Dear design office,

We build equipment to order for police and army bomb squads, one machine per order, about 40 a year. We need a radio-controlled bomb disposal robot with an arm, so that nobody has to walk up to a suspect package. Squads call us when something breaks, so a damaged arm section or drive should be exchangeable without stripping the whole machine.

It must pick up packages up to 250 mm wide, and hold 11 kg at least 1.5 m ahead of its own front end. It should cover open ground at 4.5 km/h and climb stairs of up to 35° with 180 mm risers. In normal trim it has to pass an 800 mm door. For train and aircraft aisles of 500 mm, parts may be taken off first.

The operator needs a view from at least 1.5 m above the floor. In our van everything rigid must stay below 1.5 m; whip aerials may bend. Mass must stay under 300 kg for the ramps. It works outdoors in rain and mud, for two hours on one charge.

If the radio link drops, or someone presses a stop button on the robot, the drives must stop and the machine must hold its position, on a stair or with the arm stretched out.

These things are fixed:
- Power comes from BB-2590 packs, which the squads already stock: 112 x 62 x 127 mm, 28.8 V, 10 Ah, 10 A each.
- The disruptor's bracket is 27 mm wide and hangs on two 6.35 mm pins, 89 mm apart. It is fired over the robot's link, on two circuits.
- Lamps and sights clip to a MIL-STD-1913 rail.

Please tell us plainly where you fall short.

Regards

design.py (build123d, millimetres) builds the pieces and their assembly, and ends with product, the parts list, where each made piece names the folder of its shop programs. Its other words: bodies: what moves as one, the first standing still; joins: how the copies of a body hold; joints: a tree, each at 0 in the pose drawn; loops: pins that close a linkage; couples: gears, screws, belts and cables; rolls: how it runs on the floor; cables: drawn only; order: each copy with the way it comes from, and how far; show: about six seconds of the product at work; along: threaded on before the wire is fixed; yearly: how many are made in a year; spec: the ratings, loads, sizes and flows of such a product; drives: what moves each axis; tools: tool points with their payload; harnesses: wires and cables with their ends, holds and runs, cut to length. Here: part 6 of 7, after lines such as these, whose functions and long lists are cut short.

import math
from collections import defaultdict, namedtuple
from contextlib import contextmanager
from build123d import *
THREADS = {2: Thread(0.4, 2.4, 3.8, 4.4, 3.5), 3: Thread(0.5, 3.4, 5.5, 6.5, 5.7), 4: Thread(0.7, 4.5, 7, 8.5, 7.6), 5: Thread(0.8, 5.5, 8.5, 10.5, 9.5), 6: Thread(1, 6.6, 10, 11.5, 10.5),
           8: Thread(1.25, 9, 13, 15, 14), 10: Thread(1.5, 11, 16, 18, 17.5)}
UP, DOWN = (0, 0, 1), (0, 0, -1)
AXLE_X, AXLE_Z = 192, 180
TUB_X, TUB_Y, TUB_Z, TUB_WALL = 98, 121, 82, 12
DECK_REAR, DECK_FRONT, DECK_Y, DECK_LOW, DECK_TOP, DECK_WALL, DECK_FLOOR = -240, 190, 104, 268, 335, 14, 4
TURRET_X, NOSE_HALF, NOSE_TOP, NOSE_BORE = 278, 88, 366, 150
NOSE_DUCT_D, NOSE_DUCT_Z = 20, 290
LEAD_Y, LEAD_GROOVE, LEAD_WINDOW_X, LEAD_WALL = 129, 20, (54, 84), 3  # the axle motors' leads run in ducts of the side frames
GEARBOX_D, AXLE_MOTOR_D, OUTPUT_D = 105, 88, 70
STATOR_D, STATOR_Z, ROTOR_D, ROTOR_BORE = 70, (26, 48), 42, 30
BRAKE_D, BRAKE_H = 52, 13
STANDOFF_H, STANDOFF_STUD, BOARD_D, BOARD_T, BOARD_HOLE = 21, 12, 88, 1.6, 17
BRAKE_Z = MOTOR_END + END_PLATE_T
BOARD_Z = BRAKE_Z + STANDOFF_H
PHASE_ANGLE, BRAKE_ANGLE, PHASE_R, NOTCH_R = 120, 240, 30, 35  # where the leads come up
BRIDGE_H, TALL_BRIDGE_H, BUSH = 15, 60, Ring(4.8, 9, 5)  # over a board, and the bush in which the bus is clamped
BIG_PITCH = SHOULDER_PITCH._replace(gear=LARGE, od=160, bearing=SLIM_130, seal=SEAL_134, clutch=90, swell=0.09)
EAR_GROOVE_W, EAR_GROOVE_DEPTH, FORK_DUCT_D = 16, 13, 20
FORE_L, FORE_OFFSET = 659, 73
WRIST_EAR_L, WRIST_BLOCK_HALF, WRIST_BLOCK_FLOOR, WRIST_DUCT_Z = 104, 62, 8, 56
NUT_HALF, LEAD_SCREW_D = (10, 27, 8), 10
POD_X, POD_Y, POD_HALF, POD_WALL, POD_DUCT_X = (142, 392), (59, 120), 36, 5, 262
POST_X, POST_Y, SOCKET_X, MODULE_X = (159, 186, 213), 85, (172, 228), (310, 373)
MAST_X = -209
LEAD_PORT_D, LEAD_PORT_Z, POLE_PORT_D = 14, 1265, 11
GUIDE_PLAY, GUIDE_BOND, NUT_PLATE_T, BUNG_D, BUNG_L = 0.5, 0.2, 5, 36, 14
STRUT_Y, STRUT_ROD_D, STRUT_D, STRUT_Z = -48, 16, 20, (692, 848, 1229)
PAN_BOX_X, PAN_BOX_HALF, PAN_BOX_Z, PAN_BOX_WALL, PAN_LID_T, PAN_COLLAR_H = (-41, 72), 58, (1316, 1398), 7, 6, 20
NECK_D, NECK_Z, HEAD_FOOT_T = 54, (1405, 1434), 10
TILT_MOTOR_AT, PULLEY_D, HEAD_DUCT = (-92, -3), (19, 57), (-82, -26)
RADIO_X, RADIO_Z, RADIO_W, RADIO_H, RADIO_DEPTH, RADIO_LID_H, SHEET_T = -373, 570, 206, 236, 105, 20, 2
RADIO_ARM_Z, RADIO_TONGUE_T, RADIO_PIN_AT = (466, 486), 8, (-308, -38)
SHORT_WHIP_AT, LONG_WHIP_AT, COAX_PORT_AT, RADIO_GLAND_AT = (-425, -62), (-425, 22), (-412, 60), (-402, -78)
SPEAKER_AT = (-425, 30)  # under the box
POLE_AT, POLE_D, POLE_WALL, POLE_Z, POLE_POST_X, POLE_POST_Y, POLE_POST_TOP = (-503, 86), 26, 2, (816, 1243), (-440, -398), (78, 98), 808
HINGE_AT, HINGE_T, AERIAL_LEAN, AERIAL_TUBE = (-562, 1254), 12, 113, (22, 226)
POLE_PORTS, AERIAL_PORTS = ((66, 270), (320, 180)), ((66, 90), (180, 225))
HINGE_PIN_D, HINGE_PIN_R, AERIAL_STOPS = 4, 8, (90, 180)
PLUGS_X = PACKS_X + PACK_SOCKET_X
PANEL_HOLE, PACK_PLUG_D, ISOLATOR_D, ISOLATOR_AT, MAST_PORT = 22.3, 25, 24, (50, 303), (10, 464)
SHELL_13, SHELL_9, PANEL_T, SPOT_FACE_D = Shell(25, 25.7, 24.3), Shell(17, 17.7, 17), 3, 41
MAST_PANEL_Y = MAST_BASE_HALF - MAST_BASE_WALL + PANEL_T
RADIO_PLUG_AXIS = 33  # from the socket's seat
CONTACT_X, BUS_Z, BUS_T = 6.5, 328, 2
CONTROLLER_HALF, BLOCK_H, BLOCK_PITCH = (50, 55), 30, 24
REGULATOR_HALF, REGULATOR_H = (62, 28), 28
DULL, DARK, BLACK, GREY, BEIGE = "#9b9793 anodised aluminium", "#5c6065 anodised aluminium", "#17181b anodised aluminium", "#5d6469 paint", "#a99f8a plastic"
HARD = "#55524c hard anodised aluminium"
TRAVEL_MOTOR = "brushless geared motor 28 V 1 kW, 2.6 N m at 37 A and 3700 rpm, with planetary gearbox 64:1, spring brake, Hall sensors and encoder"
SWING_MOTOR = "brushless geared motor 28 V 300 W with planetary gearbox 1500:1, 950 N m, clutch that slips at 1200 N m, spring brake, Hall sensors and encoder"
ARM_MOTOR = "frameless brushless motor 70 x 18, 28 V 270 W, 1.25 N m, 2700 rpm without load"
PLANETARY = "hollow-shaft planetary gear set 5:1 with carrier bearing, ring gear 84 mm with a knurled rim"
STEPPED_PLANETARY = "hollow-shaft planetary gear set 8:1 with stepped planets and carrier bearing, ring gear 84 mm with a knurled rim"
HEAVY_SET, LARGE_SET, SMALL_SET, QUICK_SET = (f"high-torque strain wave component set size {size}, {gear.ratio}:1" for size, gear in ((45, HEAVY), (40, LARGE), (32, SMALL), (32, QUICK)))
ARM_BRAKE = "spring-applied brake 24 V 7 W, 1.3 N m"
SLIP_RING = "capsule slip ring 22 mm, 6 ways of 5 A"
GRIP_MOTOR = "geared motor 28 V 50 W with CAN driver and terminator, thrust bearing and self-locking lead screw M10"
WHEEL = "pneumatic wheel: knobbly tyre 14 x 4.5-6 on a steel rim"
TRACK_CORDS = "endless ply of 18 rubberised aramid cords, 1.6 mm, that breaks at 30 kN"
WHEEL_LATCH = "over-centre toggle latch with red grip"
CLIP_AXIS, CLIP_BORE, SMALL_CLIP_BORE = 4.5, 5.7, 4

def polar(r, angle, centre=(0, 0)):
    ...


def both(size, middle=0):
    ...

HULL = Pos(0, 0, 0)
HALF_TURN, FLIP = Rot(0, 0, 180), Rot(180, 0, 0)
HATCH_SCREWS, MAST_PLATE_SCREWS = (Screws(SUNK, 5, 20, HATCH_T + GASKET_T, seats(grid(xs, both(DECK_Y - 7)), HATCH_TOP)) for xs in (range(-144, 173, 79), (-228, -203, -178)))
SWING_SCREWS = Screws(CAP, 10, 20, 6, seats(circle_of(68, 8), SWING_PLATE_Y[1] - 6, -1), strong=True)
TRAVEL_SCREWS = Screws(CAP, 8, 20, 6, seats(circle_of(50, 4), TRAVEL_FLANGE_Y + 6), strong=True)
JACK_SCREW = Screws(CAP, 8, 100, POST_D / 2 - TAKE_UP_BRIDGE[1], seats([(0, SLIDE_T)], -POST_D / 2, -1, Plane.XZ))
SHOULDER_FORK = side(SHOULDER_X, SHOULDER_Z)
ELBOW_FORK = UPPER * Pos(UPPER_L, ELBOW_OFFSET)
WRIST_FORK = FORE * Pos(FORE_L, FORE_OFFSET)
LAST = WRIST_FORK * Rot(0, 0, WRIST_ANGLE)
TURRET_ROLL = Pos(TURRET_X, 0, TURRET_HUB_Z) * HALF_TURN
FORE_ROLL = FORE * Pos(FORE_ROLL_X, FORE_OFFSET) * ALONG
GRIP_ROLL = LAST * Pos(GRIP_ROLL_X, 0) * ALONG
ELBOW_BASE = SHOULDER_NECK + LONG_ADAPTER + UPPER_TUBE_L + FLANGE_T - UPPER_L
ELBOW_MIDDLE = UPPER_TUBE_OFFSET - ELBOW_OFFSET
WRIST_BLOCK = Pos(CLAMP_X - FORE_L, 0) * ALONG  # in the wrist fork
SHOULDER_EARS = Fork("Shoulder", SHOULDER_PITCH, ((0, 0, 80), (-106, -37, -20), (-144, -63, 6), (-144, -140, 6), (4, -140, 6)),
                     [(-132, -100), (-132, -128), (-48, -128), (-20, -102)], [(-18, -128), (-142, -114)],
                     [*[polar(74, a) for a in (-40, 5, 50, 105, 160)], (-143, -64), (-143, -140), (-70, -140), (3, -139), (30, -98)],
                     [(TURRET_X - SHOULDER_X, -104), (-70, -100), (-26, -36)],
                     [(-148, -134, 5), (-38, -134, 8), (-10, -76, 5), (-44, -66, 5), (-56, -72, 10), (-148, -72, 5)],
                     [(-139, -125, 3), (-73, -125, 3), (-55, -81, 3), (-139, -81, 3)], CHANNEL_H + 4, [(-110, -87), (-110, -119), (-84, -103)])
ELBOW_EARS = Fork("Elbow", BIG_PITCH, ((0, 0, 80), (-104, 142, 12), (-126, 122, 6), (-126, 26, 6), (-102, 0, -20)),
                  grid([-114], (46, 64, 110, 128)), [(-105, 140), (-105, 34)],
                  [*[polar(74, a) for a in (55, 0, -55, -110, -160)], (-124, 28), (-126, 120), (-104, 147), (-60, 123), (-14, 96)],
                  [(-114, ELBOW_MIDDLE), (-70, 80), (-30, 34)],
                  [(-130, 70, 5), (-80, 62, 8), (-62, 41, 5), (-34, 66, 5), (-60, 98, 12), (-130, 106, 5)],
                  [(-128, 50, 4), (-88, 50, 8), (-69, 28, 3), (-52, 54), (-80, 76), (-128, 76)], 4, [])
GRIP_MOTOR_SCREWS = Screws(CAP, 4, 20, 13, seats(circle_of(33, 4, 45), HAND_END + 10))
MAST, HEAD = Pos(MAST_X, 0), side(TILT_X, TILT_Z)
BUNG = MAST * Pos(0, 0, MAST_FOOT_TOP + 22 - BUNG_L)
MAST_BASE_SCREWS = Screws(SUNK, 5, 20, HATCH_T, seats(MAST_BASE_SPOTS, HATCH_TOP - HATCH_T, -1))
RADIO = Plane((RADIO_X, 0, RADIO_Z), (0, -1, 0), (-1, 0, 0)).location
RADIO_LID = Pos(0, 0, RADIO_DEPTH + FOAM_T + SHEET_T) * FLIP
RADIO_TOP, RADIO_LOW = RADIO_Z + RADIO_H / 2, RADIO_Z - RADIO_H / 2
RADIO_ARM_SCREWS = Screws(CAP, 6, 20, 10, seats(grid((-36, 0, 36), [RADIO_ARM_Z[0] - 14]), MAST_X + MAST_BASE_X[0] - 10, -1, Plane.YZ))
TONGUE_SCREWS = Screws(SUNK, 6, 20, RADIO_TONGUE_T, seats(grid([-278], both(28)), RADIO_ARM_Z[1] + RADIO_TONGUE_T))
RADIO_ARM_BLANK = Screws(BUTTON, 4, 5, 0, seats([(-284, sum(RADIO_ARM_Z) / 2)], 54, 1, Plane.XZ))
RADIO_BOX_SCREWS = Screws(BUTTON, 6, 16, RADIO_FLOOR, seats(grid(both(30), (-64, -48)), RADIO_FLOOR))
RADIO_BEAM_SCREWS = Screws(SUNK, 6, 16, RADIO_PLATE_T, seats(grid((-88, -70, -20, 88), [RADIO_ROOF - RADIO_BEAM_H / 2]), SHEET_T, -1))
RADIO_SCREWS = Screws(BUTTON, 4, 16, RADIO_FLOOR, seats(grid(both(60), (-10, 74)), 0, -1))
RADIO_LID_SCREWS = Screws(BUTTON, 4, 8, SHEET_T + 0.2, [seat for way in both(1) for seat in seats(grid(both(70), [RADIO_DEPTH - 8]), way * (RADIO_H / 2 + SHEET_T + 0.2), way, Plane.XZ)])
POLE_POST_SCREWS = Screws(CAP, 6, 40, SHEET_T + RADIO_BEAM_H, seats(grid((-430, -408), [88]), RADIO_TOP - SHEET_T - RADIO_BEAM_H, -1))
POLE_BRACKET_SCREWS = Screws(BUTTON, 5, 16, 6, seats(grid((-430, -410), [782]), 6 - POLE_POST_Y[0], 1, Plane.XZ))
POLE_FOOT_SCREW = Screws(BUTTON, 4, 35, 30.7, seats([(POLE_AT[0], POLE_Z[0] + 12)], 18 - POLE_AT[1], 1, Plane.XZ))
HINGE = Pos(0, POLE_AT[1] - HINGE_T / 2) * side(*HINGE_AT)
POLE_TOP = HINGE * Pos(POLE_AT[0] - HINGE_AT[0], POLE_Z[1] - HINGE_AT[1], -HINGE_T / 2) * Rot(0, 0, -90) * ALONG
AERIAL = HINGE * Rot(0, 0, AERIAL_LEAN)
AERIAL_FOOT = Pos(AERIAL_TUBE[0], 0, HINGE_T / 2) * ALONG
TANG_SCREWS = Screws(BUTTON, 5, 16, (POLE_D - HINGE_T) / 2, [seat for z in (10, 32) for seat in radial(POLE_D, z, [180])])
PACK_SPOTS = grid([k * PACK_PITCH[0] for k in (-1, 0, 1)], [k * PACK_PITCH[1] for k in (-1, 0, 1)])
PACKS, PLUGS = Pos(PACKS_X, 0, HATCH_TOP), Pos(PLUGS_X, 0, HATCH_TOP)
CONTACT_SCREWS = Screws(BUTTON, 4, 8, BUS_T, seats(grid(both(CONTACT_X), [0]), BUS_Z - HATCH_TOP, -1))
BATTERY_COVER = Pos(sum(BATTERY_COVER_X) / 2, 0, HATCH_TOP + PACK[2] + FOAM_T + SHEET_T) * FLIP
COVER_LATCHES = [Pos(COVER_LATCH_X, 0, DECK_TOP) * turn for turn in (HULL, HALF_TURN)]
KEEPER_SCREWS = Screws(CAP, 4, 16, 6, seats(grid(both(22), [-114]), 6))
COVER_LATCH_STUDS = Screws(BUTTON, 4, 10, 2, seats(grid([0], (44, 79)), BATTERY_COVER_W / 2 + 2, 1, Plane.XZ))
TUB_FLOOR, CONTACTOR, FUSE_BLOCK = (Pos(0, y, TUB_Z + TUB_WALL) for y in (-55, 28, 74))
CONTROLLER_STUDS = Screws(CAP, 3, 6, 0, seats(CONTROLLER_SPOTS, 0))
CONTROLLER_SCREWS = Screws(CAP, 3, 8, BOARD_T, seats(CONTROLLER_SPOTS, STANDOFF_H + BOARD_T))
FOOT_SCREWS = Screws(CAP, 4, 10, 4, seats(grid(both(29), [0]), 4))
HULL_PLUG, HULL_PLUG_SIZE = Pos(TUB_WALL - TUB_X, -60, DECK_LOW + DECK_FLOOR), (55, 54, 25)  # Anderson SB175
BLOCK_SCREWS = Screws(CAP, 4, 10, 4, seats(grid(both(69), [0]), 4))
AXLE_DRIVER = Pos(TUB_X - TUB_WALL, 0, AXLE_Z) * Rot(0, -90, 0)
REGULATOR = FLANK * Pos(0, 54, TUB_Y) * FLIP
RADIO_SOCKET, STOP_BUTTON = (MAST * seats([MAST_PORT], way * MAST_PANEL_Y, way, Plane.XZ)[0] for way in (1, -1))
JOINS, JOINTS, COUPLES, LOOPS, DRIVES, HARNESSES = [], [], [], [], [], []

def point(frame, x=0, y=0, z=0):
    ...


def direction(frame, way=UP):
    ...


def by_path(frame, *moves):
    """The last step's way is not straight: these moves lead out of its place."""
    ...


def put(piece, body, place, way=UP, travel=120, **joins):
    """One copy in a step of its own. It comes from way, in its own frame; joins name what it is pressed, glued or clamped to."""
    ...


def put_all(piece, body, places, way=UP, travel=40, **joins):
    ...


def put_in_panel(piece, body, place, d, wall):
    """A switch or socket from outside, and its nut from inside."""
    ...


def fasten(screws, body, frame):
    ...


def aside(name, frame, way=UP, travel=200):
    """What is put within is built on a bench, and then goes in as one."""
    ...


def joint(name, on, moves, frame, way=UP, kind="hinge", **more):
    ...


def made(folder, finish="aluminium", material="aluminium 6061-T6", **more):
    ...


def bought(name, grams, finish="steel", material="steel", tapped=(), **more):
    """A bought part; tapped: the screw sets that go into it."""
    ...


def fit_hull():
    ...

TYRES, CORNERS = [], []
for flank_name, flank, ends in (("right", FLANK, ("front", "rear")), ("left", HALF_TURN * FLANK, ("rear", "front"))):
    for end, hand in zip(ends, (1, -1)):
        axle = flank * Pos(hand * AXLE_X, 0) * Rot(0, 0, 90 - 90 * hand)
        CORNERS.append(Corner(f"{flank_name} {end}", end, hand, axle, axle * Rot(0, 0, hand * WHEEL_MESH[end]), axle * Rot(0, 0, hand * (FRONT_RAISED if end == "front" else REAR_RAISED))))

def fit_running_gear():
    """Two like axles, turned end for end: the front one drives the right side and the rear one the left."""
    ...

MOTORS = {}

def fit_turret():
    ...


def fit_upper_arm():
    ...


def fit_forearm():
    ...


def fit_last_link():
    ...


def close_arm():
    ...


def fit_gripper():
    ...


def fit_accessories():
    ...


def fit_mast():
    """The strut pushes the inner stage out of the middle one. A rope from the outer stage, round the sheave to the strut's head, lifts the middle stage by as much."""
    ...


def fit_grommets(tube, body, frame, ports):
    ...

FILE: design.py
def fit_radio():
    put("Radio arm", "hull", HULL, (-1, 0, 0))
    fasten(RADIO_ARM_SCREWS, "hull", HULL)
    fasten(RADIO_ARM_BLANK, "hull", HULL)
    with aside("radio box", HULL):
        box = put("Radio box", "hull", RADIO)
        for seat in RADIO_LID_SCREWS.moved(RADIO).seats:
            put("Clinch nut", "hull", seat * FLIP * Pos(0, 0, RADIO_LID_SCREWS.grip + SHEET_T), UP, 20, press=box)
        with aside("radio plate", RADIO):
            put("Radio plate", "hull", RADIO)
            put("Radio beam", "hull", RADIO)
            fasten(RADIO_BEAM_SCREWS, "hull", RADIO)
        by_path(RADIO, (0, -10, 0), (0, 0, 130))
        put("Radio tongue", "hull", HULL, (1, 0, 0))
        fasten(RADIO_BOX_SCREWS, "hull", RADIO)
        put("Pole post", "hull", HULL)
        fasten(POLE_POST_SCREWS, "hull", HULL)
        put("Radio", "hull", RADIO)
        fasten(RADIO_SCREWS, "hull", RADIO)
        for piece, spot, d in (("Short whip", SHORT_WHIP_AT, 19.05), ("Long whip", LONG_WHIP_AT, 19.05), ("Coax port", COAX_PORT_AT, 6.35)):
            put_in_panel(piece, "hull", Pos(*spot, RADIO_TOP), d, SHEET_T)
        put_in_panel("Gland", "hull", Pos(*RADIO_GLAND_AT, RADIO_LOW) * FLIP, 16, SHEET_T)
        put_in_panel("Speaker", "hull", Pos(*SPEAKER_AT, RADIO_LOW) * FLIP, 16, SHEET_T)
    fasten(TONGUE_SCREWS, "hull", HULL)
    put("Short lock pin", "hull", Pos(*RADIO_PIN_AT, RADIO_ARM_Z[1] + RADIO_TONGUE_T) * HALF_TURN, snap="Radio arm-1")  # its button draws the balls in
    put("Pole bracket", "hull", HULL)
    fasten(POLE_BRACKET_SCREWS, "hull", HULL)
    fit_grommets(put("Pole", "hull", POLE_TOP, DOWN), "hull", POLE_TOP, POLE_PORTS)
    fasten(POLE_FOOT_SCREW, "hull", HULL)
    arm = put("Hinge arm", "hull", HINGE, (0, 1, 0))
    fasten(TANG_SCREWS, "hull", POLE_TOP)
    put("Hinge stop pin", "hull", HINGE * Pos(HINGE_PIN_R, 0, -2.5), press=arm)
    with aside("aerial", HINGE):
        knuckle = put("Hinge knuckle", "aerial", AERIAL)
        tube = put("Aerial tube", "aerial", AERIAL * AERIAL_FOOT)
        fit_grommets(tube, "aerial", AERIAL * AERIAL_FOOT, AERIAL_PORTS[:1])
        fasten(TANG_SCREWS, "aerial", AERIAL * AERIAL_FOOT)
        put("Top aerial", "aerial", AERIAL * AERIAL_FOOT * Pos(0, 0, AERIAL_TUBE[1] - AERIAL_TUBE[0]), glue=tube)
    put("Hinge knob", "hull", HINGE * Pos(0, 0, HINGE_T))
    joint("aerial", "hull", "aerial", HINGE, range=[stop - AERIAL_LEAN for stop in AERIAL_STOPS], holds_by=[knuckle, arm])
    with aside("radio lid", RADIO):
        lid = put("Radio lid", "hull", RADIO * RADIO_LID)
        put("Radio gasket", "hull", RADIO * RADIO_LID, glue=lid)
    fasten(RADIO_LID_SCREWS, "hull", RADIO)


def standoff(stud, height=STANDOFF_H):
    return bought(f"hexagon standoff M3 x {height}, stud {stud}", round(height / 4.6), "stainless steel",
                  threads=[{"male": True, "d": 3, "pitch": 0.5, "from": [0, 0, 0], "to": [0, 0, -stud]},
                           {"male": False, "d": 3, "pitch": 0.5, "from": [0, 0, height], "to": [0, 0, height - STANDOFF_STUD]}])


def fit_tub_electrics():
    put_all("Floor standoff", "hull", CONTROLLER_STUDS.moved(TUB_FLOOR).seats)
    put("Controller board", "hull", TUB_FLOOR * Pos(0, 0, STANDOFF_H), UP, 260)
    fasten(CONTROLLER_SCREWS, "hull", TUB_FLOOR)
    for piece, place, screws in (("Contactor", CONTACTOR, FOOT_SCREWS), ("Fuse block", FUSE_BLOCK, BLOCK_SCREWS)):
        put(piece, "hull", place, UP, 260)
        fasten(screws, "hull", place)


def fit_hatch():
    put("Sill", "hull", HULL, glue="Deck-1")
    put("Gasket", "hull", HULL)
    with aside("mast plate", HULL):
        put("Mast plate", "hull", HULL)
        put("Mast base", "hull", MAST)
        fasten(MAST_BASE_SCREWS, "hull", MAST)
        put_in_panel("Stop button", "hull", STOP_BUTTON, 22, PANEL_T)
        put_in_panel("Radio socket", "hull", RADIO_SOCKET, SHELL_13.thread, PANEL_T)
    fasten(MAST_PLATE_SCREWS, "hull", HULL)
    put("Radio plug", "hull", RADIO_SOCKET, UP, 20)
    with aside("hatch", HULL):
        hatch = put("Hatch", "hull", HULL)
        put_all("Pack plug", "hull", [PLUGS * Pos(*spot) for spot in PACK_SPOTS], DOWN, glue=hatch)
        for turn in (HULL, HALF_TURN):
            put("Bus bar", "hull", Pos(PLUGS_X, 0, BUS_Z) * turn, DOWN)
        fasten(CONTACT_SCREWS._replace(seats=[Pos(*spot) * seat for spot in PACK_SPOTS for seat in CONTACT_SCREWS.seats]), "hull", PLUGS)
    fasten(HATCH_SCREWS, "hull", HULL)


def fit_batteries():
    for place in COVER_LATCHES:
        put("Latch keeper", "hull", place)
        fasten(KEEPER_SCREWS, "hull", place)
    put_all("Battery", "hull", [PACKS * Pos(*spot) for spot in PACK_SPOTS], UP, 20)
    with aside("battery cover", HULL, UP, 115):
        cover = put("Battery cover", "hull", BATTERY_COVER)
        put("Battery pad", "hull", BATTERY_COVER, glue=cover)
        for place in COVER_LATCHES:
            put_all("Clinch stud", "hull", [seat * Pos(0, 0, -COVER_LATCH_STUDS.grip - SHEET_T) for seat in COVER_LATCH_STUDS.moved(place).seats], DOWN, 20, press=cover)
    for place in COVER_LATCHES:
        put("Cover latch", "hull", place, (0, -1, 0), 20)  # drawn shut and in one piece; its lever swings out to free the cover
        put_all("Lock nut", "hull", COVER_LATCH_STUDS.moved(place).seats)


# ---------------------------------------------------------------- Wiring

def outlet(on, by, frame, at, out, row=None, **more):
    return {"on": on, "by": by, "at": point(frame, *at), "out": direction(frame, out), **({"row": direction(frame, row)} if row else {}), **more}


def header(board, ref, **more):
    return {"board": board, "ref": ref, **more}


def clip(body, on, place, piece="Cable clip"):
    return {"by": put(piece, body, place, UP, 20, glue=on), "at": point(place, z=CLIP_AXIS), "along": direction(place, (1, 0, 0))}


def led(frame, *spots):
    return [point(frame, *spot) for spot in spots]


def harness(name, after, lengths, stations, cores=(), cable=None, bare_from=None, **run):
    """One run from the first station, over holds and points, to the last. lengths: free, from plug to hold to plug; cores: (net, size and colour, amps) for each pin in turn, and those without a size lie in screened pairs; bare_from: the hold at which its cover ends."""
    ends, holds, via, lengths = {"from": stations[0], "to": stations[-1]}, {}, ["from"], iter(lengths)
    via.append(next(lengths))
    for station in stations[1:-1]:
        if isinstance(station, dict):
            holds[f"hold {len(holds) + 1}"] = station
            via += [f"hold {len(holds)}", next(lengths)]
        else:
            via.append(station)
    wires = [[net, f"from.{pin}", f"to.{pin}", kind, amps] for pin, (net, kind, amps) in enumerate(cores, 1) if " " in kind]
    paired = [[net, str(pin), str(pin), kind, amps] for pin, (net, kind, amps) in enumerate(cores, 1) if " " not in kind]
    cables = [cable] if cable else [{**SCREENED_PAIR, "cores": paired[k:k + 2]} for k in range(0, len(paired), 2)]
    via.append("to")
    cut = via.index(f"hold {bare_from}" if bare_from else "to")
    HARNESSES.append({"name": name, "after": after, "ends": ends, "holds": holds, "runs": [{"via": via[:cut + 1], **run}] + [via[cut:]] * bool(bare_from),
                      "wires": wires, "cables": [{**one, "from": "from", "to": "to"} for one in cables]})


def battery_leads(name, after, plug, plus, minus):
    """Two heavy leads that part at their plug; each is its free length, its points and its far end."""
    HARNESSES.append({"name": name, "after": after, "ends": {"plug": plug, "plus": plus[-1], "minus": minus[-1]}, "runs": [["plug", *plus[:-1], "plus"], ["plug", *minus[:-1], "minus"]],
                      "wires": [["BATTERY", "plug.1", "plus.1", "25 silicone red", 90], ["GND", "plug.2", "minus.1", "25 silicone black", 90]]})


def pair(plus, size, amps):
    return (plus, f"{size} red", amps), ("GND", f"{size} black", amps)


def phases(size, amps):
    return tuple((net, f"{size} {colour}", amps) for net, colour in (("U", "brown"), ("V", "grey"), ("W", "blue")))


def signals(*nets):
    return tuple((net, f"AWG26 PTFE {colour}", 0.3) for net, colour in zip(nets, ("orange", "black", "white", "violet", "brown", "blue", "grey", "pink", "yellow", "green")))


def can(line, size=""):
    return (f"{line}_CANH", f"{size}yellow", 0.05), (f"{line}_CANL", f"{size}green", 0.05)


def video(line):
    return (f"{line}_VIDEO_A", "white", 0.02), (f"{line}_VIDEO_B", "blue", 0.02)


SCREENED_PAIR = {"kind": "2x0.08 screened twisted pair, PTFE torsion cable with a served screen", "d": 1.8}  # the screen's drain wire is crimped in with the ground wire at the controller's end, and is not listed
ARM_BUS = (*pair("+28V_DRIVE", "AWG18 PTFE", 4.5), *can("ARM"), *pair("+28V_DRIVE", "AWG18 PTFE", 4.5), *video("ARM"))
MAST_BUS = (*pair("+28V", "AWG20 PTFE", 1), *can("MAST"), *pair("+28V_MAST", "AWG22 PTFE", 2), *video("MAST"))
RADIO_BUS = (*pair("+28V", "AWG20 PTFE", 2), *can("MAST"), *video("RADIO"))
AXLE_BUS = (*can("AXLE", "AWG26 PTFE "), ("GND", "AWG26 PTFE black", 0.05))
CONTROLLER = "Controller board-1"
THREADED = {"fitted_in_place": True}  # the housing goes on once the wires are through


def wire_tub():
    def block(k, by="ferrule"):
        return outlet("Fuse block-1", by, FUSE_BLOCK, (BLOCK_PITCH * k, 0, BLOCK_H), UP, (1, 0, 0), **({"pitch": 12} if by == "ferrule" else {}))

    harness("Contactor loop", "Fuse block-1", [200], [block(0), *led(HULL, (0, 74, 190), (0, 50, 212)), outlet("Contactor-1", "ferrule", CONTACTOR, (0, 0, 52), UP, (1, 0, 0), pitch=16)],
            (("+28V_FUSED", "25 silicone red", 90), ("+28V_SWITCHED", "25 silicone orange", 90)))
    harness("Contactor coil", "Fuse block-1", [110], [header(CONTROLLER, "J6"), *led(HULL, (-14, -12, 152), (-42, 10, 144)), outlet("Contactor-1", "lead", CONTACTOR, (-22, 0, 30), (-1, 0, 0))],
            signals("COIL_A", "COIL_B"), cover="twisted")
    harness("Controller supply", "Fuse block-1", [145], [block(1, "Mega-Fit 2x2"), *led(HULL, (32, 60, 172), (34, 10, 178)), header(CONTROLLER, "J1")],
            (*pair("+28V_IN", "AWG16 PTFE", 4), *pair("+28V_SWITCHED", "AWG12 PTFE", 11)))
    for number, (end, way, turn) in enumerate((("Front", 1, HULL), ("Rear", -1, HALF_TURN)), 1):
        driver, place = f"Axle driver-{number}", turn * AXLE_DRIVER
        harness(f"{end} axle supply", "@side frame 2", [220], [block(2 * way), *led(HULL, (42 * way, 74, 200), (44 * way, 66, 262), (58 * way, 52, 280)),
                                                       outlet(driver, "ferrule", place, (58, 40 * way, 16), (1, 0, 0), (0, 1, 0), pitch=12)], pair("+28V_SWITCHED", "AWG6 silicone", 52))
        harness(f"{end} axle CAN", "@side frame 2", [100], [header(CONTROLLER, f"J{6 + number}", keyed="either fits"), *led(HULL, (30 * way, -70, 170)),
                                                    outlet(driver, "JST PH 3", place, (10, -40 * way, 28), UP, (0, 1, 0))], AXLE_BUS, cover="twisted")
    harness("Shunt regulator", "@side frame 2", [72], [outlet("Shunt regulator-1", "ferrule", REGULATOR, (10, -4, REGULATOR_H), UP, (0, -1, 0), pitch=10),
                                               outlet("Axle driver-1", "ferrule", AXLE_DRIVER, (46, -46, 28), UP, (1, 0, 0), pitch=10)], pair("+28V_SWITCHED", "AWG10 PTFE", 18))


def wire_axles():
    for c in CORNERS:
        number, kind = 1 + (c.end == "rear"), "Travel" if c.hand > 0 else "Swing"
        motor, driver, name = f"{kind} gearmotor-{number}", f"Axle driver-{number}", f"{c.end.title()} {kind.lower()}"
        socket_x, feedback = TUB_X - TUB_WALL - 16 - AXLE_X, ("BRAKE_A", "BRAKE_B", "+5V", "0V", "HALL_U", "HALL_V", "HALL_W", "ENC_A", "ENC_B", "ANGLE")
        power = phases("AWG10 PTFE", 37) if c.hand > 0 else phases("AWG12 PTFE", 12)
        for what, by, level, cores, more in (("motor", "ferrule", -1, power, {"pitch": 7.5}), ("feedback", "Micro-Fit 2x5", 1, signals(*feedback[:9 + (c.hand > 0)]), THREADED)):
            # A travel motor's leads are threaded before it enters its can, and their slack then hangs in the tub
            slack = [(socket_x - 5 * level, -30, 110), (socket_x - 5 * level, -62 + 10 * level, 96), (socket_x - 5 * level, -30, 82)] if c.hand > 0 else []
            harness(f"{name} {what}", f"@{name.lower()} drive", [250 if slack else 145],
                    [outlet(motor, "lead", c.axle, (-AXLE_MOTOR_D / 2, 1 + 3.2 * level, LEAD_Y), (-1, 0, 0), UP, pitch=3.6 if level < 0 else 0.9),
                     *led(c.axle, (-70, 1 + 3.5 * level, LEAD_Y), (-104, 4 * level, LEAD_Y), (socket_x - 2, 4 * level, 116), *slack),
                     outlet(driver, by, c.axle, (socket_x, 14 * level, 58), UP, (0, 1, 0), **more)], cores, **({"cover": "sleeve"} if level > 0 else {}))
        if c.hand > 0:
            sensor = f"Swing sensor-{number}"
            harness(f"{c.end.title()} swing sensor", sensor, [24], [outlet(sensor, "lead", c.axle, (15, 0, -2), (1, 0, 0), (0, 1, 0), pitch=1), outlet(motor, "JST GH 3", c.axle, (31, 0, 14), DOWN, (0, 1, 0))],
                    signals("+5V", "0V", "ANGLE"))


def wire_tray():
    """What runs from the tub through the tray under the hatch. Gives the holds of the arm's and the mast's bus."""
    def on_tray(x, y, piece="Cable clip"):
        return clip("hull", "Deck-1", Pos(x, y, DECK_LOW + DECK_FLOOR), piece)

    port_x, port_z = MAST_X + MAST_PORT[0], MAST_PORT[1]
    bars = [outlet(f"Bus bar-{number}", "solder", Pos(PLUGS_X, 0, BUS_Z), (60, 81 * way, 0), DOWN) for number, way in ((1, 1), (2, -1))]
    poles = [outlet("Isolator-1", "ferrule", HULL, (DECK_REAR + 34, ISOLATOR_AT[0] + y, ISOLATOR_AT[1]), (1, 0, 0)) for y in both(7.5)]
    inlets = [outlet("Fuse block-1", "ferrule", FUSE_BLOCK, (x, 0, BLOCK_H), UP) for x in both(6, -BLOCK_PITCH)]
    # The hatch lifts by a hand's length on its leads, and parts from the hull at their plug
    plug = HULL_PLUG * Pos(0, 0, HULL_PLUG_SIZE[2] / 2)
    battery_leads("Hull leads", "Isolator-1", outlet("Hull plug-1", "ferrule", plug, (-HULL_PLUG_SIZE[0], 0, 0), (-1, 0, 0), (0, 1, 0), pitch=25),
                  [210, *led(HULL, (-196, -36, 296), (-150, 20, 302)), poles[0]], [405, *led(HULL, (-176, -16, 292), (-110, 36, 296), (-40, 58, 290), (-19, 68, 220)), inlets[1]])
    battery_leads("Hatch leads", "Bus bar-2", outlet("Hull plug-1", "SB175", plug, (0, 0, 0), (1, 0, 0), (0, 1, 0), after="@hatch"),
                  [275, *led(HULL, (16, -24, 292), (-10, 20, 304), (16, 52, 300), (54, 74, 290)), bars[0]], [290, *led(HULL, (40, -56, 288), (80, -16, 300), (126, -44, 298), (100, -76, 290)), bars[1]])
    harness("Isolator to fuse", "Isolator-1", [335], [poles[1], *led(HULL, (-130, 72, 304), (-52, 74, 292), (-29, 76, 220)), inlets[0]], [("BATTERY_ON", "25 silicone red", 90)])
    harness("Stop button", "@mast plate", [220, 55, 225], [header(CONTROLLER, "J5"), *led(HULL, (-34, 0, 200), (-56, 22, 272)), *[on_tray(x, 22, "Small cable clip") for x in (-110, -160)],
                                        *led(HULL, (port_x, 18, 310), (port_x, 8, port_z - 30)), outlet("Stop button-1", "ferrule", STOP_BUTTON, (0, 0, -34), DOWN, (1, 0, 0), pitch=8)],
            (("STOP_LOOP", "AWG22 red", 0.2), ("COIL_A", "AWG22 orange", 0.2)), cover="braid")
    harness("Radio socket", "Radio socket-1", [215, 55, 230], [header(CONTROLLER, "J4"), *led(HULL, (-30, -50, 200), (-56, -22, 272)), on_tray(-110, -22), on_tray(-160, -22),
                                         *led(HULL, (port_x, -22, 310), (port_x, -20, port_z - 30)), outlet("Radio socket-1", "solder", RADIO_SOCKET, (0, 0, -14), DOWN, (1, 0, 0), pitch=3)], RADIO_BUS, cover="braid")
    return [on_tray(x, 0) for x in (110, 150)], [on_tray(x, 0) for x in (-110, -160)]

def wire_motor(m):
    """Phase and brake leads come up through the board's notches."""
    top, name = BOARD_Z + BOARD_T, m.name.capitalize()
    phase, brake = (m.frame * Rot(0, 0, angle) for angle in (PHASE_ANGLE, BRAKE_ANGLE))
    harness(f"{name} phases", m.board, [85], [outlet(m.stator, "lead", phase, (PHASE_R, 0, STATOR_Z[1]), UP, (0, 1, 0), pitch=2.1),
                                        *led(phase, (PHASE_R, 0, BRAKE_Z), (39, 0, BOARD_Z), (41, 0, top + 20), (34, 0, top + 29)), header(m.board, "J3", **THREADED)], phases("AWG16 PTFE", 12.6), cover="sleeve")
    harness(f"{name} brake", m.board, [60], [outlet(m.brake, "lead", brake, (BRAKE_D / 2, 0, BRAKE_Z + 8), (1, 0, 0), (0, 1, 0), pitch=1),
                                       *led(brake, (39, 0, BOARD_Z), (39, 0, top + 12), (34, 0, top + 19)), header(m.board, "J4")], signals("+28V_BRAKE", "BRAKE"))


def through_conduit(m):
    """From the output hub to the bush over the board, and over toward its plugs."""
    over = (m.frame.inverse() * Pos(*m.bush["at"])).position.Z + 15
    return [*led(m.frame, (0, 0, m.foot - 10), (0, 0, 0)), m.bush, *led(m.frame, (14, 0, over))]


def over_fork(fork, body, frame):
    """Out of the block, along the right ear's groove and under the dome."""
    start, bend, end = fork.wire_way
    floor, heading = BIG_PITCH.ear[1] - EAR_GROOVE_DEPTH, math.degrees(math.atan2(end[1] - bend[1], end[0] - bend[0]))
    hold = clip(body, f"{fork.name} ear right-1", frame * Pos(*polar(-22, heading, end), floor) * Rot(0, 0, heading))
    return [*led(frame, (*start, 30), (*start, 62), (*bend, floor + 7)), hold, *led(frame, (end[0] / 2, end[1] / 2, 104))]


def out_of_drum(m, *duct):
    return [header(m.board, "J2", keyed="same pins as J1"), *led(m.frame, (35, -5, BOARD_Z + 27), (43, 0, BOARD_Z)), m.clip, *led(m.frame, *duct)]


def wire_arm(holds, flange_bush, wrist_hold):
    """One bus goes from board to board. Across a joint it is held on both sides and has no braid: its cores, 1.8 thick at most, lie loose in the conduit and bear 1000 degrees a metre."""
    turret, shoulder, elbow, roll, wrist, hand = MOTORS.values()
    for m in MOTORS.values():
        wire_motor(m)

    def into(m, **more):
        return header(m.board, "J1", keyed="same pins as J2", **THREADED, **more)

    def onward(m):
        return [header(m.board, "J2", keyed="same pins as J1", after=m.board), *reversed(through_conduit(m))]

    def module(y):
        return outlet("Firing module-1", "Micro-Fit 2x4", LAST, (MODULE_X[0], y, 20), (-1, 0, 0), UP, keyed="either fits")

    # A loop round the nose's bore lets the turret lift clear of its base, to where a hand reaches the plug
    loop = [(*polar(62, angle, (TURRET_X, 0)), 280) for angle in range(225, 500, 45)]
    harness("Turret bus", "Turret base-1", [215, 42, 485], [header(CONTROLLER, "J2", keyed="by the lead's length"), *led(HULL, (30, -30, 200), (56, 0, 272)), *holds,
                                            *led(HULL, (190, 0, NOSE_DUCT_Z - 4), *loop), into(turret)], ARM_BUS, cover="braid")
    harness("Shoulder bus", "Shoulder ear left-1", [49, 395, 290, 49], [*onward(turret), *led(TURRET_ROLL, (0, 0, 70)), *over_fork(SHOULDER_EARS, "turret", SHOULDER_FORK), *through_conduit(shoulder), into(shoulder)], ARM_BUS)
    harness("Elbow bus", "Elbow ear left-1", [88, 500, 285, 49], [*out_of_drum(shoulder, (66, 0, 20), (130, -12, 10)), *led(ELBOW_FORK, (ELBOW_BASE - 20, ELBOW_MIDDLE, 6)), *over_fork(ELBOW_EARS, "upper arm", ELBOW_FORK),
                                              *through_conduit(elbow), into(elbow)], ARM_BUS, cover="braid", bare_from=2)
    harness("Forearm bus", "@forearm link", [95, 280], [*out_of_drum(elbow, (50, -18, 24), (56, -44, 20), (84, -54, 16), (150, -FORE_OFFSET, 0)), into(roll, after=roll.board)], ARM_BUS, cover="braid")
    # The bus parts at a plug pair in the wrist block; a loop in the roll flange lets the wrist come off far enough to reach it
    def wrist_plug(out, **more):
        return outlet("Wrist block-1", "Micro-Fit 2x4", WRIST_FORK * WRIST_BLOCK, (0, 51, 32), out, (1, 0, 0), **more)

    harness("Roll bus", "Roll flange-1", [95, 265, 170], [*onward(roll), flange_bush, *led(FORE_ROLL, (4, -18, 78), (32, -18, 72), (34, 18, 66), (10, 42, 68)), wrist_plug(DOWN, mates="Wrist bus.from", **THREADED)], ARM_BUS)
    harness("Wrist bus", "@wrist block", [130, 370, 49], [wrist_plug(UP, mates="Roll bus.to"), *led(WRIST_FORK, (-124, 44, -10), (-118, 20, -26), (-117, 0, -8)), wrist_hold,
                                            *led(WRIST_FORK, (-104, 0, WRIST_DUCT_Z), (-56, 0, WRIST_DUCT_Z), (-44, 0, 72), (-24, 0, 104)), *through_conduit(wrist), into(wrist)], ARM_BUS, cover="braid", bare_from=1)
    harness("Firing module bus", "@last link", [80, 335], [*out_of_drum(wrist, (66, 0, 21), (130, 0, 10)), *led(LAST, (POD_DUCT_X - 14, 40, 0), (POD_DUCT_X - 4, 70, 0), (POD_DUCT_X + 12, 100, 14)), module(102)], ARM_BUS, cover="braid")
    harness("Gripper roll bus", "Last tube-1", [195], [module(84), *led(LAST, (POD_DUCT_X + 16, 82, 10), (POD_DUCT_X + 5, 62, 0), (POD_DUCT_X + 20, 30, -14), (340, -4, -28)), into(hand)], ARM_BUS[:6], cover="braid")
    grip, shelf = (*pair("+28V_DRIVE", "AWG22 PTFE", 1.5), *can("ARM", "AWG26 PTFE "), *pair("+28V_DRIVE", "AWG22 PTFE", 1.5)), BOARD_Z + BOARD_T + STANDOFF_H
    harness("Slip ring", "Slip ring-1", [75], [outlet("Slip ring-1", "lead", hand.frame, (0, 0, shelf + 18), UP, pitch=1.2), *led(hand.frame, (14, -5, shelf + 36)), header(hand.board, "J2", keyed="same pins as J1")], grip)
    harness("Grip motor", "Hand base-1", [225], [outlet("Slip ring rotor-1", "lead", hand.frame, (0, 0, shelf - 20.1), DOWN, pitch=1.2), outlet("Grip motor-1", "JST XH 6", GRIP_ROLL, (0, 0, 54), DOWN, (1, 0, 0), **THREADED)], grip, cover="sleeve")


def wire_accessories():
    def module(by, x, y):
        return outlet("Firing module-1", by, LAST, (x, y, 9), DOWN, (0, 1, 0), keyed="by the lead's length")

    posts = {str(pin): point(LAST, x, POST_Y, POD_HALF - 9) for pin, x in enumerate(POST_X, 1)}
    harness("Firing posts", "@post panel", [190], [module("JST XH 3", 318, 82), *led(LAST, (300, 82, -16), (225, 84, -18), (POST_X[1], POST_Y, -8)),
                                            outlet("Black post-1", "solder", LAST, (POST_X[1], POST_Y, POD_HALF - 9), DOWN, pins=posts)],
            (("FIRE_1", "AWG22 PTFE red", 2), ("FIRE_RETURN", "AWG22 PTFE black", 2), ("FIRE_2", "AWG22 PTFE orange", 2)), cover="twisted")
    for number, (x, header_x, z, length) in enumerate(zip(SOCKET_X, (331, 318), (-23, -14), (200, 120)), 1):
        harness(f"Accessory socket {number}", "@socket lid", [length], [module("JST PH 4", header_x, 102), *led(LAST, (300, 100, z), (x + 22, 94, z)),
                                                                         outlet(f"Capped socket-{number}", "solder", LAST, (x, POD_Y[1] - 14, 0), (0, -1, 0), (1, 0, 0), pitch=2.5)], signals("+24V", "0V", "DATA_A", "DATA_B"))
    harness("Gripper camera", "Gripper camera-1", [55], [outlet("Gripper camera-1", "lead", LAST, (POD_X[1], 95, 0), (-1, 0, 0), (0, 1, 0), pitch=1), *led(LAST, (378, 95, -2), (366, 95, -10)), module("JST PH 3", 358, 95)],
            signals("+24V", "0V", "VIDEO"))


def wire_mast(holds, top):
    def node(by, y):
        return outlet("Mast node-1", by, MAST, (50, y, PAN_BOX_Z[1] - 26), DOWN, (1, 0, 0), **THREADED)

    def from_tube(y):
        return led(MAST, (2, y / 6, floor - 10), (14, y / 3, floor + 12), (36, y * 0.8, floor + 18))

    def from_head(y):
        return led(MAST, (-20, y / 8, NECK_Z[1] + 22), (-10, y / 8, NECK_Z[1] + 5), (0, y / 8, NECK_Z[1] - 12), (0, y / 8, floor + 34), (24, y / 2, floor + 16))

    floor, motor, camera = PAN_BOX_Z[0] + 5, ("MOTOR_A", "MOTOR_B", "+5V", "0V", "SSI_CLOCK", "SSI_DATA"), ("+24V", "0V", "VIDEO")
    bung = {"by": "Cable bung-1", "at": point(BUNG, z=BUNG_L / 2), "along": list(UP)}
    # Inside the mast the bus is a coiled cord, which takes up its travel
    harness("Mast bus", top["by"], [215, 55, 275, 990, 92], [header(CONTROLLER, "J3", keyed="by the lead's length", after="Isolator-1"), *led(HULL, (-30, -26, 200), (-56, 0, 272)), *holds,
                                      *led(MAST, (-6, 0, 320), (-4, 0, 480)), bung,
                                      *led(MAST, (0, 0, 560), (0, 0, 860), *[(*polar(11, 45 * k), 880 + 8 * k) for k in range(47)]), *led(MAST, (2, 0, floor - 12)), top, node("Micro-Fit 2x4", 0)], MAST_BUS, cover="braid")
    harness("Pan actuator", "Mast node-1", [70], [outlet("Pan actuator-1", "lead", MAST, (16, -20, PAN_BOX_Z[1] - 42), DOWN, pitch=1), *led(MAST, (34, -30, floor + 18)), node("JST GH 6", -34)], signals(*motor))
    harness("Strut", "Pan box-1", [295], [outlet("Strut tube-1", "lead", MAST, (-STRUT_D / 2, STRUT_Y, 1168), (-1, 0, 0), pitch=1), *led(MAST, (-34, -36, 1166), (-40, -16, 1186), (-32, -6, 1240), (-18, -2, LEAD_PORT_Z), (-4, -2, 1285)),
                                   *from_tube(-22), node("JST PH 2", -22)], signals(*motor[:2]), cover="sleeve")
    harness("Rear camera", "Pan box-1", [250], [outlet("Rear camera-1", "lead", MAST, (-36, STRUT_Y + 19, 1196), (0, 1, 0), pitch=1), *led(MAST, (-34, 0, 1215), (-30, 2, 1245), (-18, 2, LEAD_PORT_Z), (-4, 3, 1285)),
                                         *from_tube(30), node("JST PH 3", 30)], signals(*camera), cover="sleeve")
    harness("Tilt motor", "Mast node-1", [280], [outlet("Tilt motor-1", "JST GH 6", HEAD, (TILT_MOTOR_AT[0], TILT_MOTOR_AT[1] - 16, -18), (0, -1, 0), UP, **THREADED), *from_head(14), node("JST PH 6", 14)], signals(*motor))
    harness("Zoom camera", "Mast node-1", [450], [outlet("Zoom camera-1", "JST GH 5", HEAD, (18, 0, 0), (-1, 0, 0), (0, 1, 0), **THREADED), *led(HEAD, (0, 0, 22), (0, 0, 54), (-14, -2, 65), (-50, -12, 66), (*HEAD_DUCT, 56), (*HEAD_DUCT, 30)),
                                            *from_head(-12), node("JST GH 5", -12)], signals(*camera, "LENS_COMMAND", "LENS_REPLY"))


def wire_radio():
    (x, y), port_x, plug_y = RADIO_GLAND_AT, MAST_X + MAST_PORT[0], -MAST_PANEL_Y - RADIO_PLUG_AXIS
    gland = {"by": "Gland-1", "at": [x, y, RADIO_LOW - 4], "along": list(UP)}
    harness("Radio cable", "Short lock pin-1", [350, 64], [outlet("Radio socket-1", "M17 8", HULL, (port_x, plug_y, MAST_PORT[1] + 48), UP, drawn="Radio plug-1"),
                                                *led(HULL, (-230, plug_y, 550), (-272, plug_y, 505), (-318, plug_y, 425), (-366, -82, 398)), gland,
                                                outlet("Radio-1", "M12 8", HULL, (x, y, RADIO_Z - 18), DOWN, **THREADED)], cable={"kind": "black PUR cable, 2 cores and 2 twisted pairs", "d": 9, "amps": 1})
    harness("Speaker", "Speaker-1", [90], [outlet("Speaker-1", "lead", HULL, (*SPEAKER_AT, RADIO_LOW + 10), UP, pitch=1),
                                    outlet("Radio-1", "JST PH 4", HULL, (SPEAKER_AT[0], SPEAKER_AT[1] + 24, RADIO_Z - 18), DOWN, (0, 1, 0))], signals("SPEAKER_A", "SPEAKER_B", "MIC", "MIC_RETURN"), cover="twisted")
    coax = {"kind": "coax RG178", "d": 1.8}
    for piece, (x, y), shift, by, depth, length in (("Short whip", SHORT_WHIP_AT, 30, "lead", 8, 65), ("Long whip", LONG_WHIP_AT, -30, "lead", 8, 65), ("Coax port", COAX_PORT_AT, -12, "SMA", 10, 39)):
        harness(f"{piece} lead", "Gland-1", [length], [outlet(f"{piece}-1", by, HULL, (x, y, RADIO_TOP - depth), DOWN), outlet("Radio-1", "SMA", HULL, (x, y + shift, RADIO_Z + 45), UP, keyed="by the lead's length")], cable=coax)
    tube = AERIAL * AERIAL_FOOT

    def passing(frame, port, way):
        """Points outside, in and inside a tube's port."""
        return led(frame * Rot(0, 0, port[1]), (POLE_D / 2 + 7, 0, port[0] - 24 * way), (POLE_D / 2 - 1, 0, port[0]), (2, 0, port[0] + 24 * way))

    harness("Video aerial", "Hinge knob-1", [850], [outlet("Coax port-1", "SMA", HULL, (*COAX_PORT_AT, RADIO_TOP + 10), UP, **THREADED), *led(HULL, (-440, 54, 770), (-490, 56, 850)), *passing(POLE_TOP, POLE_PORTS[1], -1),
                                             *reversed(passing(POLE_TOP, POLE_PORTS[0], 1)), *led(HINGE, (-8, -34, 0), (-40, 14, 4)), *passing(tube, AERIAL_PORTS[0], 1),
                                             outlet("Top aerial-1", "lead", tube, (0, 0, AERIAL_TUBE[1] - AERIAL_TUBE[0] - 12), DOWN)], cable={"kind": "pink coax RG316", "d": 2.5})


fit_hull()
wire_tub()
fit_running_gear()
wire_axles()
ARM_HOLDS, MAST_HOLDS = wire_tray()
fit_hatch()
fit_turret()
fit_batteries()
PAN_HOLD = fit_mast()
wire_mast(MAST_HOLDS, PAN_HOLD)
fit_radio()
wire_radio()
fit_upper_arm()
WRIST_HOLDS = fit_forearm()
fit_last_link()
fit_accessories()
wire_accessories()
fit_gripper()
wire_arm(ARM_HOLDS, *WRIST_HOLDS)
close_arm()

PIECES = {
    "Deck": made("deck"),
    "Side frame": made("side_frame", DARK),
    "Duct cover": made("duct_cover", DARK, "aluminium 5052-H32"),
    "Bulkhead": made("bulkhead", DARK),
    "Floor": made("floor", DARK),
    "Deck rail": made("deck_rail"),
    "Breather": bought("bond-in membrane vent 20 mm", 3, "black plastic", "PA6"),
    "Axle housing": made("axle_housing", DARK),
    "Axle can": made("axle_can", DULL),
    "Wear ring": made("wear_ring", "stainless steel", "stainless steel 420"),
    "Can lid": made("can_lid"),
    "Travel gearmotor": bought(TRAVEL_MOTOR, 8400, "black paint"),
    "Travel output": bought(TRAVEL_MOTOR, 650, tapped=[TRAVEL_SCREWS]),
    "Swing gearmotor": bought(SWING_MOTOR, 9700, "black paint"),
    "Swing output": bought(SWING_MOTOR, 1080, tapped=[SWING_SCREWS]),
    "Swing plate": made("swing_plate", material="aluminium 7075-T6"),
    "Swing pin": bought("hardened dowel pin 10 x 24", 15),
    "Swing magnet": {"bought": "MAGNET 15x3"},
    "Swing sensor": bought("magnetic angle sensor 5 V, wired through the travel motor's lead", 30, "black plastic", "PA6"),
    "Slim bearing 130 inner": bought("four-point thin-section ball bearing K13008XP0, 130 x 146 x 8", 60),
    "Slim bearing 130 outer": bought("four-point thin-section ball bearing K13008XP0, 130 x 146 x 8", 90),
    "Lip seal 134": bought("rotary lip seal 134 x 146 x 4", 14, "black rubber", "rubber NBR"),
    "Track drum": made("track_drum", DULL),
    "Track wheel ring": made("track_wheel_ring"),
    "Track wheel plate": made("track_wheel_plate"),
    "Articulator frame": made("articulator_frame", DARK),
    "Cross bar": made("cross_bar", DARK),
    "Tip carrier": made("tip_carrier", DARK, "aluminium 7075-T6"),
    "Tip washer": made("tip_washer"),
    "Tip sprocket": made("tip_sprocket"),
    "Tip sprocket plate": made("tip_sprocket_plate"),
    "Sprocket nut": {"bought": "ISO7040 M6", "finish": "stainless steel"},
    "Tip bearing inner": bought("double-row ball bearing 3006-2RS, 30 x 55 x 19", 60),
    "Tip bearing outer": bought("double-row ball bearing 3006-2RS, 30 x 55 x 19", 100),
    "Tip cap": made("tip_cap", BEIGE, "acetal (POM)"),
    "Arm roller": made("arm_roller"),
    "Main roller": made("main_roller"),
    "Roller bearing inner": bought("double-row ball bearing 3004-2RS, 20 x 42 x 16", 30),
    "Roller bearing outer": bought("double-row ball bearing 3004-2RS, 20 x 42 x 16", 60),
    "Short roller post": made("short_roller_post", material="aluminium 7075-T6"),
    "Long roller post": made("long_roller_post", material="aluminium 7075-T6"),
    "Take-up guide": made("take_up_guide", DARK, "aluminium 7075-T6"),
    "Jack screw": bought("socket head cap screw M8 x 100, threaded to the head, A4-80", 39, "stainless steel", "stainless steel 316",
                         threads=[{"male": True, "d": JACK_SCREW.d, "pitch": THREADS[JACK_SCREW.d].pitch, "from": [0, 0, 0], "to": [0, 0, -JACK_SCREW.length]}]),
    "Collar nut": {"bought": "ISO7040 M8", "finish": "stainless steel"},
    "Jam nut": {"bought": "ISO4032 M8", "finish": "stainless steel"},
    "Roller washer": made("roller_washer", "stainless steel", "stainless steel 304"),
    "Roller cap": made("roller_cap", BEIGE, "acetal (POM)"),
    "Arm shoe": made("arm_shoe", "black plastic", "HDPE"),
    "Main shoe": made("main_shoe", "black plastic", "HDPE"),
    "Arm shoe bracket": made("arm_shoe_bracket"),
    "Main shoe bracket": made("main_shoe_bracket"),
    "Articulator track": made("articulator_track", "black rubber", "rubber NR"),
    "Articulator track cords": bought(f"{TRACK_CORDS}, for the articulator track", 110, "#c9a227 plastic", "aramid fabric", flexible=True),
    "Main track": made("main_track", "black rubber", "rubber NR"),
    "Main track cords": bought(f"{TRACK_CORDS}, for the main track", 110, "#c9a227 plastic", "aramid fabric", flexible=True),
    "Stub axle": made("stub_axle", DULL, "aluminium 7075-T6"),
    "Wheel hub": made("wheel_hub"),
    "Rim": bought(WHEEL, 1700, "white paint"),
    "Tyre": bought(WHEEL, 2600, "black rubber", "rubber"),
    "Valve": bought("snap-in tyre valve with cap", 8, "black rubber", "rubber"),
    "Latch base": bought(WHEEL_LATCH, 70, "stainless steel", "stainless steel 304"),
    "Latch lever": bought(WHEEL_LATCH, 35, "stainless steel", "stainless steel 304"),
    "Latch grip": bought(WHEEL_LATCH, 10, "#b3202a plastic", "PVC"),
    "Dowel": bought("hardened stainless dowel pin 1/4 x 5/8 inch", 4),
    "Heavy motor housing": made("heavy_motor_housing"),
    "Large motor housing": made("large_motor_housing"),
    "Small motor housing": made("small_motor_housing"),
    "Motor end plate": made("motor_end_plate"),
    "Motor shaft": made("motor_shaft", "stainless steel", "stainless steel 303"),
    "Motor bearing inner": bought("deep-groove ball bearing 6804-2Z, 20 x 32 x 7", 9),
    "Motor bearing outer": bought("deep-groove ball bearing 6804-2Z, 20 x 32 x 7", 10),
    "Wave washer": bought("bearing preload wave washer for a 32 mm bore, 0.25 thick, 1.8 high when free", 0.4, material="spring steel", flexible=True),
    "Stator": bought(ARM_MOTOR, 270, "copper"),
    "Rotor": bought(ARM_MOTOR, 70, "blackened steel"),
    "Ring gear": bought(PLANETARY, 85),
    "Sun gear": bought(PLANETARY, 14),
    "Planet carrier": bought(PLANETARY, 210),
    "Heavy ring gear": bought(STEPPED_PLANETARY, 135),
    "Heavy sun gear": bought(STEPPED_PLANETARY, 14),
    "Heavy planet carrier": bought(STEPPED_PLANETARY, 225),
    "Heavy wave generator": bought(HEAVY_SET, 740),
    "Heavy flexspline": bought(HEAVY_SET, 360),
    "Heavy circular spline": bought(HEAVY_SET, 1300),
    "Large wave generator": bought(LARGE_SET, 560),
    "Large flexspline": bought(LARGE_SET, 260),
    "Large circular spline": bought(LARGE_SET, 880),
    "Small wave generator": bought(SMALL_SET, 290),
    "Small flexspline": bought(SMALL_SET, 140),
    "Small circular spline": bought(SMALL_SET, 460),
    "Quick wave generator": bought(QUICK_SET, 290),
    "Quick flexspline": bought(QUICK_SET, 140),
    "Quick circular spline": bought(QUICK_SET, 460),
    "Circlip": bought("circlip DIN 471, 26 x 1.2, phosphated and oiled", 2, "blackened steel", "spring steel", flexible=True),
    "Brake": bought(ARM_BRAKE, 130, "blackened steel"),
    "Brake disc": bought(ARM_BRAKE, 20),
    "Encoder ring": bought("nonius magnet disc for iC-MU150, 32 and 31 pole pairs on a steel carrier, 20 x 34.5 x 3", 12, "blackened steel"),
    "Motor encoder hub": made("motor_encoder_hub", material="aluminium 7075-T6"),
    "Output encoder hub": made("output_encoder_hub", material="aluminium 7075-T6"),
    "Standoff": standoff(STANDOFF_STUD),
    "Joint board": made("joint_board", "green", "FR4"),
    "Bridge standoff": standoff(8, BRIDGE_H),
    "Tall bridge standoff": standoff(8, TALL_BRIDGE_H),
    "Bus bridge": made("bus_bridge", material="aluminium 5052-H32"),
    "Flange bridge": made("flange_bridge", material="aluminium 5052-H32"),
    "Strain relief": bought("split snap-in strain relief bush for a 9 mm hole", 0.4, "black plastic", "PA6"),
    "Conduit": made("conduit", "stainless steel", "stainless steel 304"),
    "Long conduit": made("long_conduit", "stainless steel", "stainless steel 304"),
    "Wrist conduit": made("wrist_conduit", "stainless steel", "stainless steel 304"),
    "Heavy pitch hub": made("heavy_pitch_hub", HARD, "aluminium 7075-T6"),
    "Large pitch hub": made("large_pitch_hub", HARD, "aluminium 7075-T6"),
    "Small pitch hub": made("small_pitch_hub", HARD, "aluminium 7075-T6"),
    "Large roll hub": made("large_roll_hub", material="aluminium 7075-T6"),
    "Small roll hub": made("small_roll_hub", material="aluminium 7075-T6"),
    "Heavy clutch ring": bought("tolerance ring 110 x 16, slips at 1100 N m", 27),
    "Large clutch ring": bought("tolerance ring 90 x 16, slips at 800 N m", 22),
    "Small clutch ring": bought("tolerance ring 64 x 16, slips at 350 N m", 15),
    "Slim bearing 140 inner": bought("four-point thin-section ball bearing K14008XP0, 140 x 156 x 8", 64),
    "Slim bearing 140 outer": bought("four-point thin-section ball bearing K14008XP0, 140 x 156 x 8", 96),
    "Lip seal 144": bought("rotary lip seal 144 x 156 x 4", 15, "black rubber", "rubber NBR"),
    "Slim bearing 110 inner": bought("four-point thin-section ball bearing K11008XP0, 110 x 126 x 8", 50),
    "Slim bearing 110 outer": bought("four-point thin-section ball bearing K11008XP0, 110 x 126 x 8", 80),
    "Lip seal 114": bought("rotary lip seal 114 x 126 x 4", 12, "black rubber", "rubber NBR"),
    "Crossed roller bearing inner": bought("crossed roller bearing RB8016, 80 x 120 x 16", 260),
    "Crossed roller bearing outer": bought("crossed roller bearing RB8016, 80 x 120 x 16", 440),
    "Lip seal 95": bought("rotary lip seal 95 x 110 x 6", 20, "black rubber", "rubber NBR"),
    "Slip ring plate": made("slip_ring_plate", material="aluminium 5052-H32"),
    "Slip ring": bought(SLIP_RING, 18, "black plastic", "PA6"),
    "Slip ring rotor": bought(SLIP_RING, 5, "black plastic", "PA6"),
    "Turret base": made("turret_base", DULL),
    "Turret housing": made("turret_housing", DULL),
    "Turret clamp": made("turret_clamp", DULL),
    "Turret retainer": made("turret_retainer", DULL),
    "Turret top": made("turret_top", DULL),
    "Shoulder block": made("shoulder_block", DULL),
    "Shoulder ear right": made("shoulder_ear_right", DULL),
    "Shoulder ear left": made("shoulder_ear_left", DULL),
    "Shoulder cover right": made("shoulder_cover_right"),
    "Shoulder cover left": made("shoulder_cover_left"),
    "Shoulder drum": made("shoulder_drum", DULL),
    "Shoulder spacer": made("shoulder_spacer"),
    "Dome": made("dome"),
    "Dome O-ring": bought("O-ring NBR 126 x 2", 2, "black rubber", "rubber NBR"),
    "Long adapter": made("long_adapter", DULL),
    "Short adapter": made("short_adapter", DULL),
    "Upper tube": made("upper_tube"),
    "Elbow flange": made("elbow_flange", DULL),
    "Elbow block": made("elbow_block", DULL),
    "Bumper bracket": made("bumper_bracket", DULL),
    "Bumper": bought("rubber bumper block 56 x 24 x 14 with steel inserts", 30, "black rubber", "rubber NR"),
    "Elbow ear right": made("elbow_ear_right", DULL),
    "Elbow ear left": made("elbow_ear_left", DULL),
    "Elbow cover right": made("elbow_cover_right"),
    "Elbow cover left": made("elbow_cover_left"),
    "Elbow drum": made("elbow_drum", DULL),
    "Forearm tube": made("forearm_tube", DULL),
    "Forearm roll housing": made("forearm_roll_housing", DULL),
    "Roll sleeve": made("roll_sleeve", "polished aluminium"),
    "Forearm roll retainer": made("forearm_roll_retainer", DULL),
    "Roll flange": made("roll_flange", DULL),
    "Clamp half right": made("clamp_half_right"),
    "Clamp half left": made("clamp_half_left"),
    "Wrist pin": bought("hardened dowel pin 3 x 16", 0.9),
    "Wrist block": made("wrist_block", DULL),
    "Wrist ear right": made("wrist_ear_right"),
    "Wrist ear left": made("wrist_ear_left"),
    "Wrist cap": made("wrist_cap"),
    "Wrist O-ring": {"bought": "ORING 120x2"},
    "Sealing washer": bought("bonded sealing washer M4, stainless with an NBR lip", 0.2, "stainless steel"),
    "Wrist drum": made("wrist_drum", DULL),
    "Last tube": made("last_tube"),
    "Gripper roll housing": made("gripper_roll_housing"),
    "Gripper roll retainer": made("gripper_roll_retainer"),
    "Hand base": made("hand_base", DULL),
    "Hand flange": made("hand_flange", DULL),
    "Grip motor": bought(GRIP_MOTOR, 420, "black paint", tapped=[GRIP_MOTOR_SCREWS]),
    "Lead screw": bought(GRIP_MOTOR, 70, threads=[{"male": True, "d": LEAD_SCREW_D, "pitch": 1.5, "from": [0, 0, 30], "to": [0, 0, 127]}]),
    "Gripper body": made("gripper_body", DULL),
    "Gripper lid": made("gripper_lid", DULL),
    "Gripper nut": made("gripper_nut", "bronze", "phosphor bronze"),
    "Crank shaft": made("crank_shaft", "stainless steel", "stainless steel 420"),  # the bar is bought quenched and tempered, QT800
    "Crank": made("crank", DULL, "aluminium 7075-T6"),
    "Drive link": made("drive_link", DULL, "aluminium 7075-T6"),
    "Idler link": made("idler_link", DULL, "aluminium 7075-T6"),
    "Shoulder screw": bought("shoulder screw ISO 7379, 8 x 6, M6", 9, "stainless steel", threads=[{"male": True, "d": 6, "pitch": 1, "from": [0, 0, 0], "to": [0, 0, -9.5]}]),
    "Finger": made("finger", DULL, "aluminium 7075-T6"),
    "Finger pad": made("finger_pad", "black rubber", "rubber NR"),
    "Accessory housing": made("accessory_housing", DULL),
    "Housing gasket": made("housing_gasket", "black rubber", "foam"),
    "Housing spacer": bought("round spacer 10 x 5.3 x 45", 7, "aluminium", "aluminium"),
    "Housing washer": bought("bonded sealing washer M5, stainless with an NBR lip", 0.3, "stainless steel"),
    "Socket lid": made("socket_lid", DULL, "aluminium 5052-H32"),
    "Post panel": made("post_panel", DULL, "aluminium 5052-H32"),
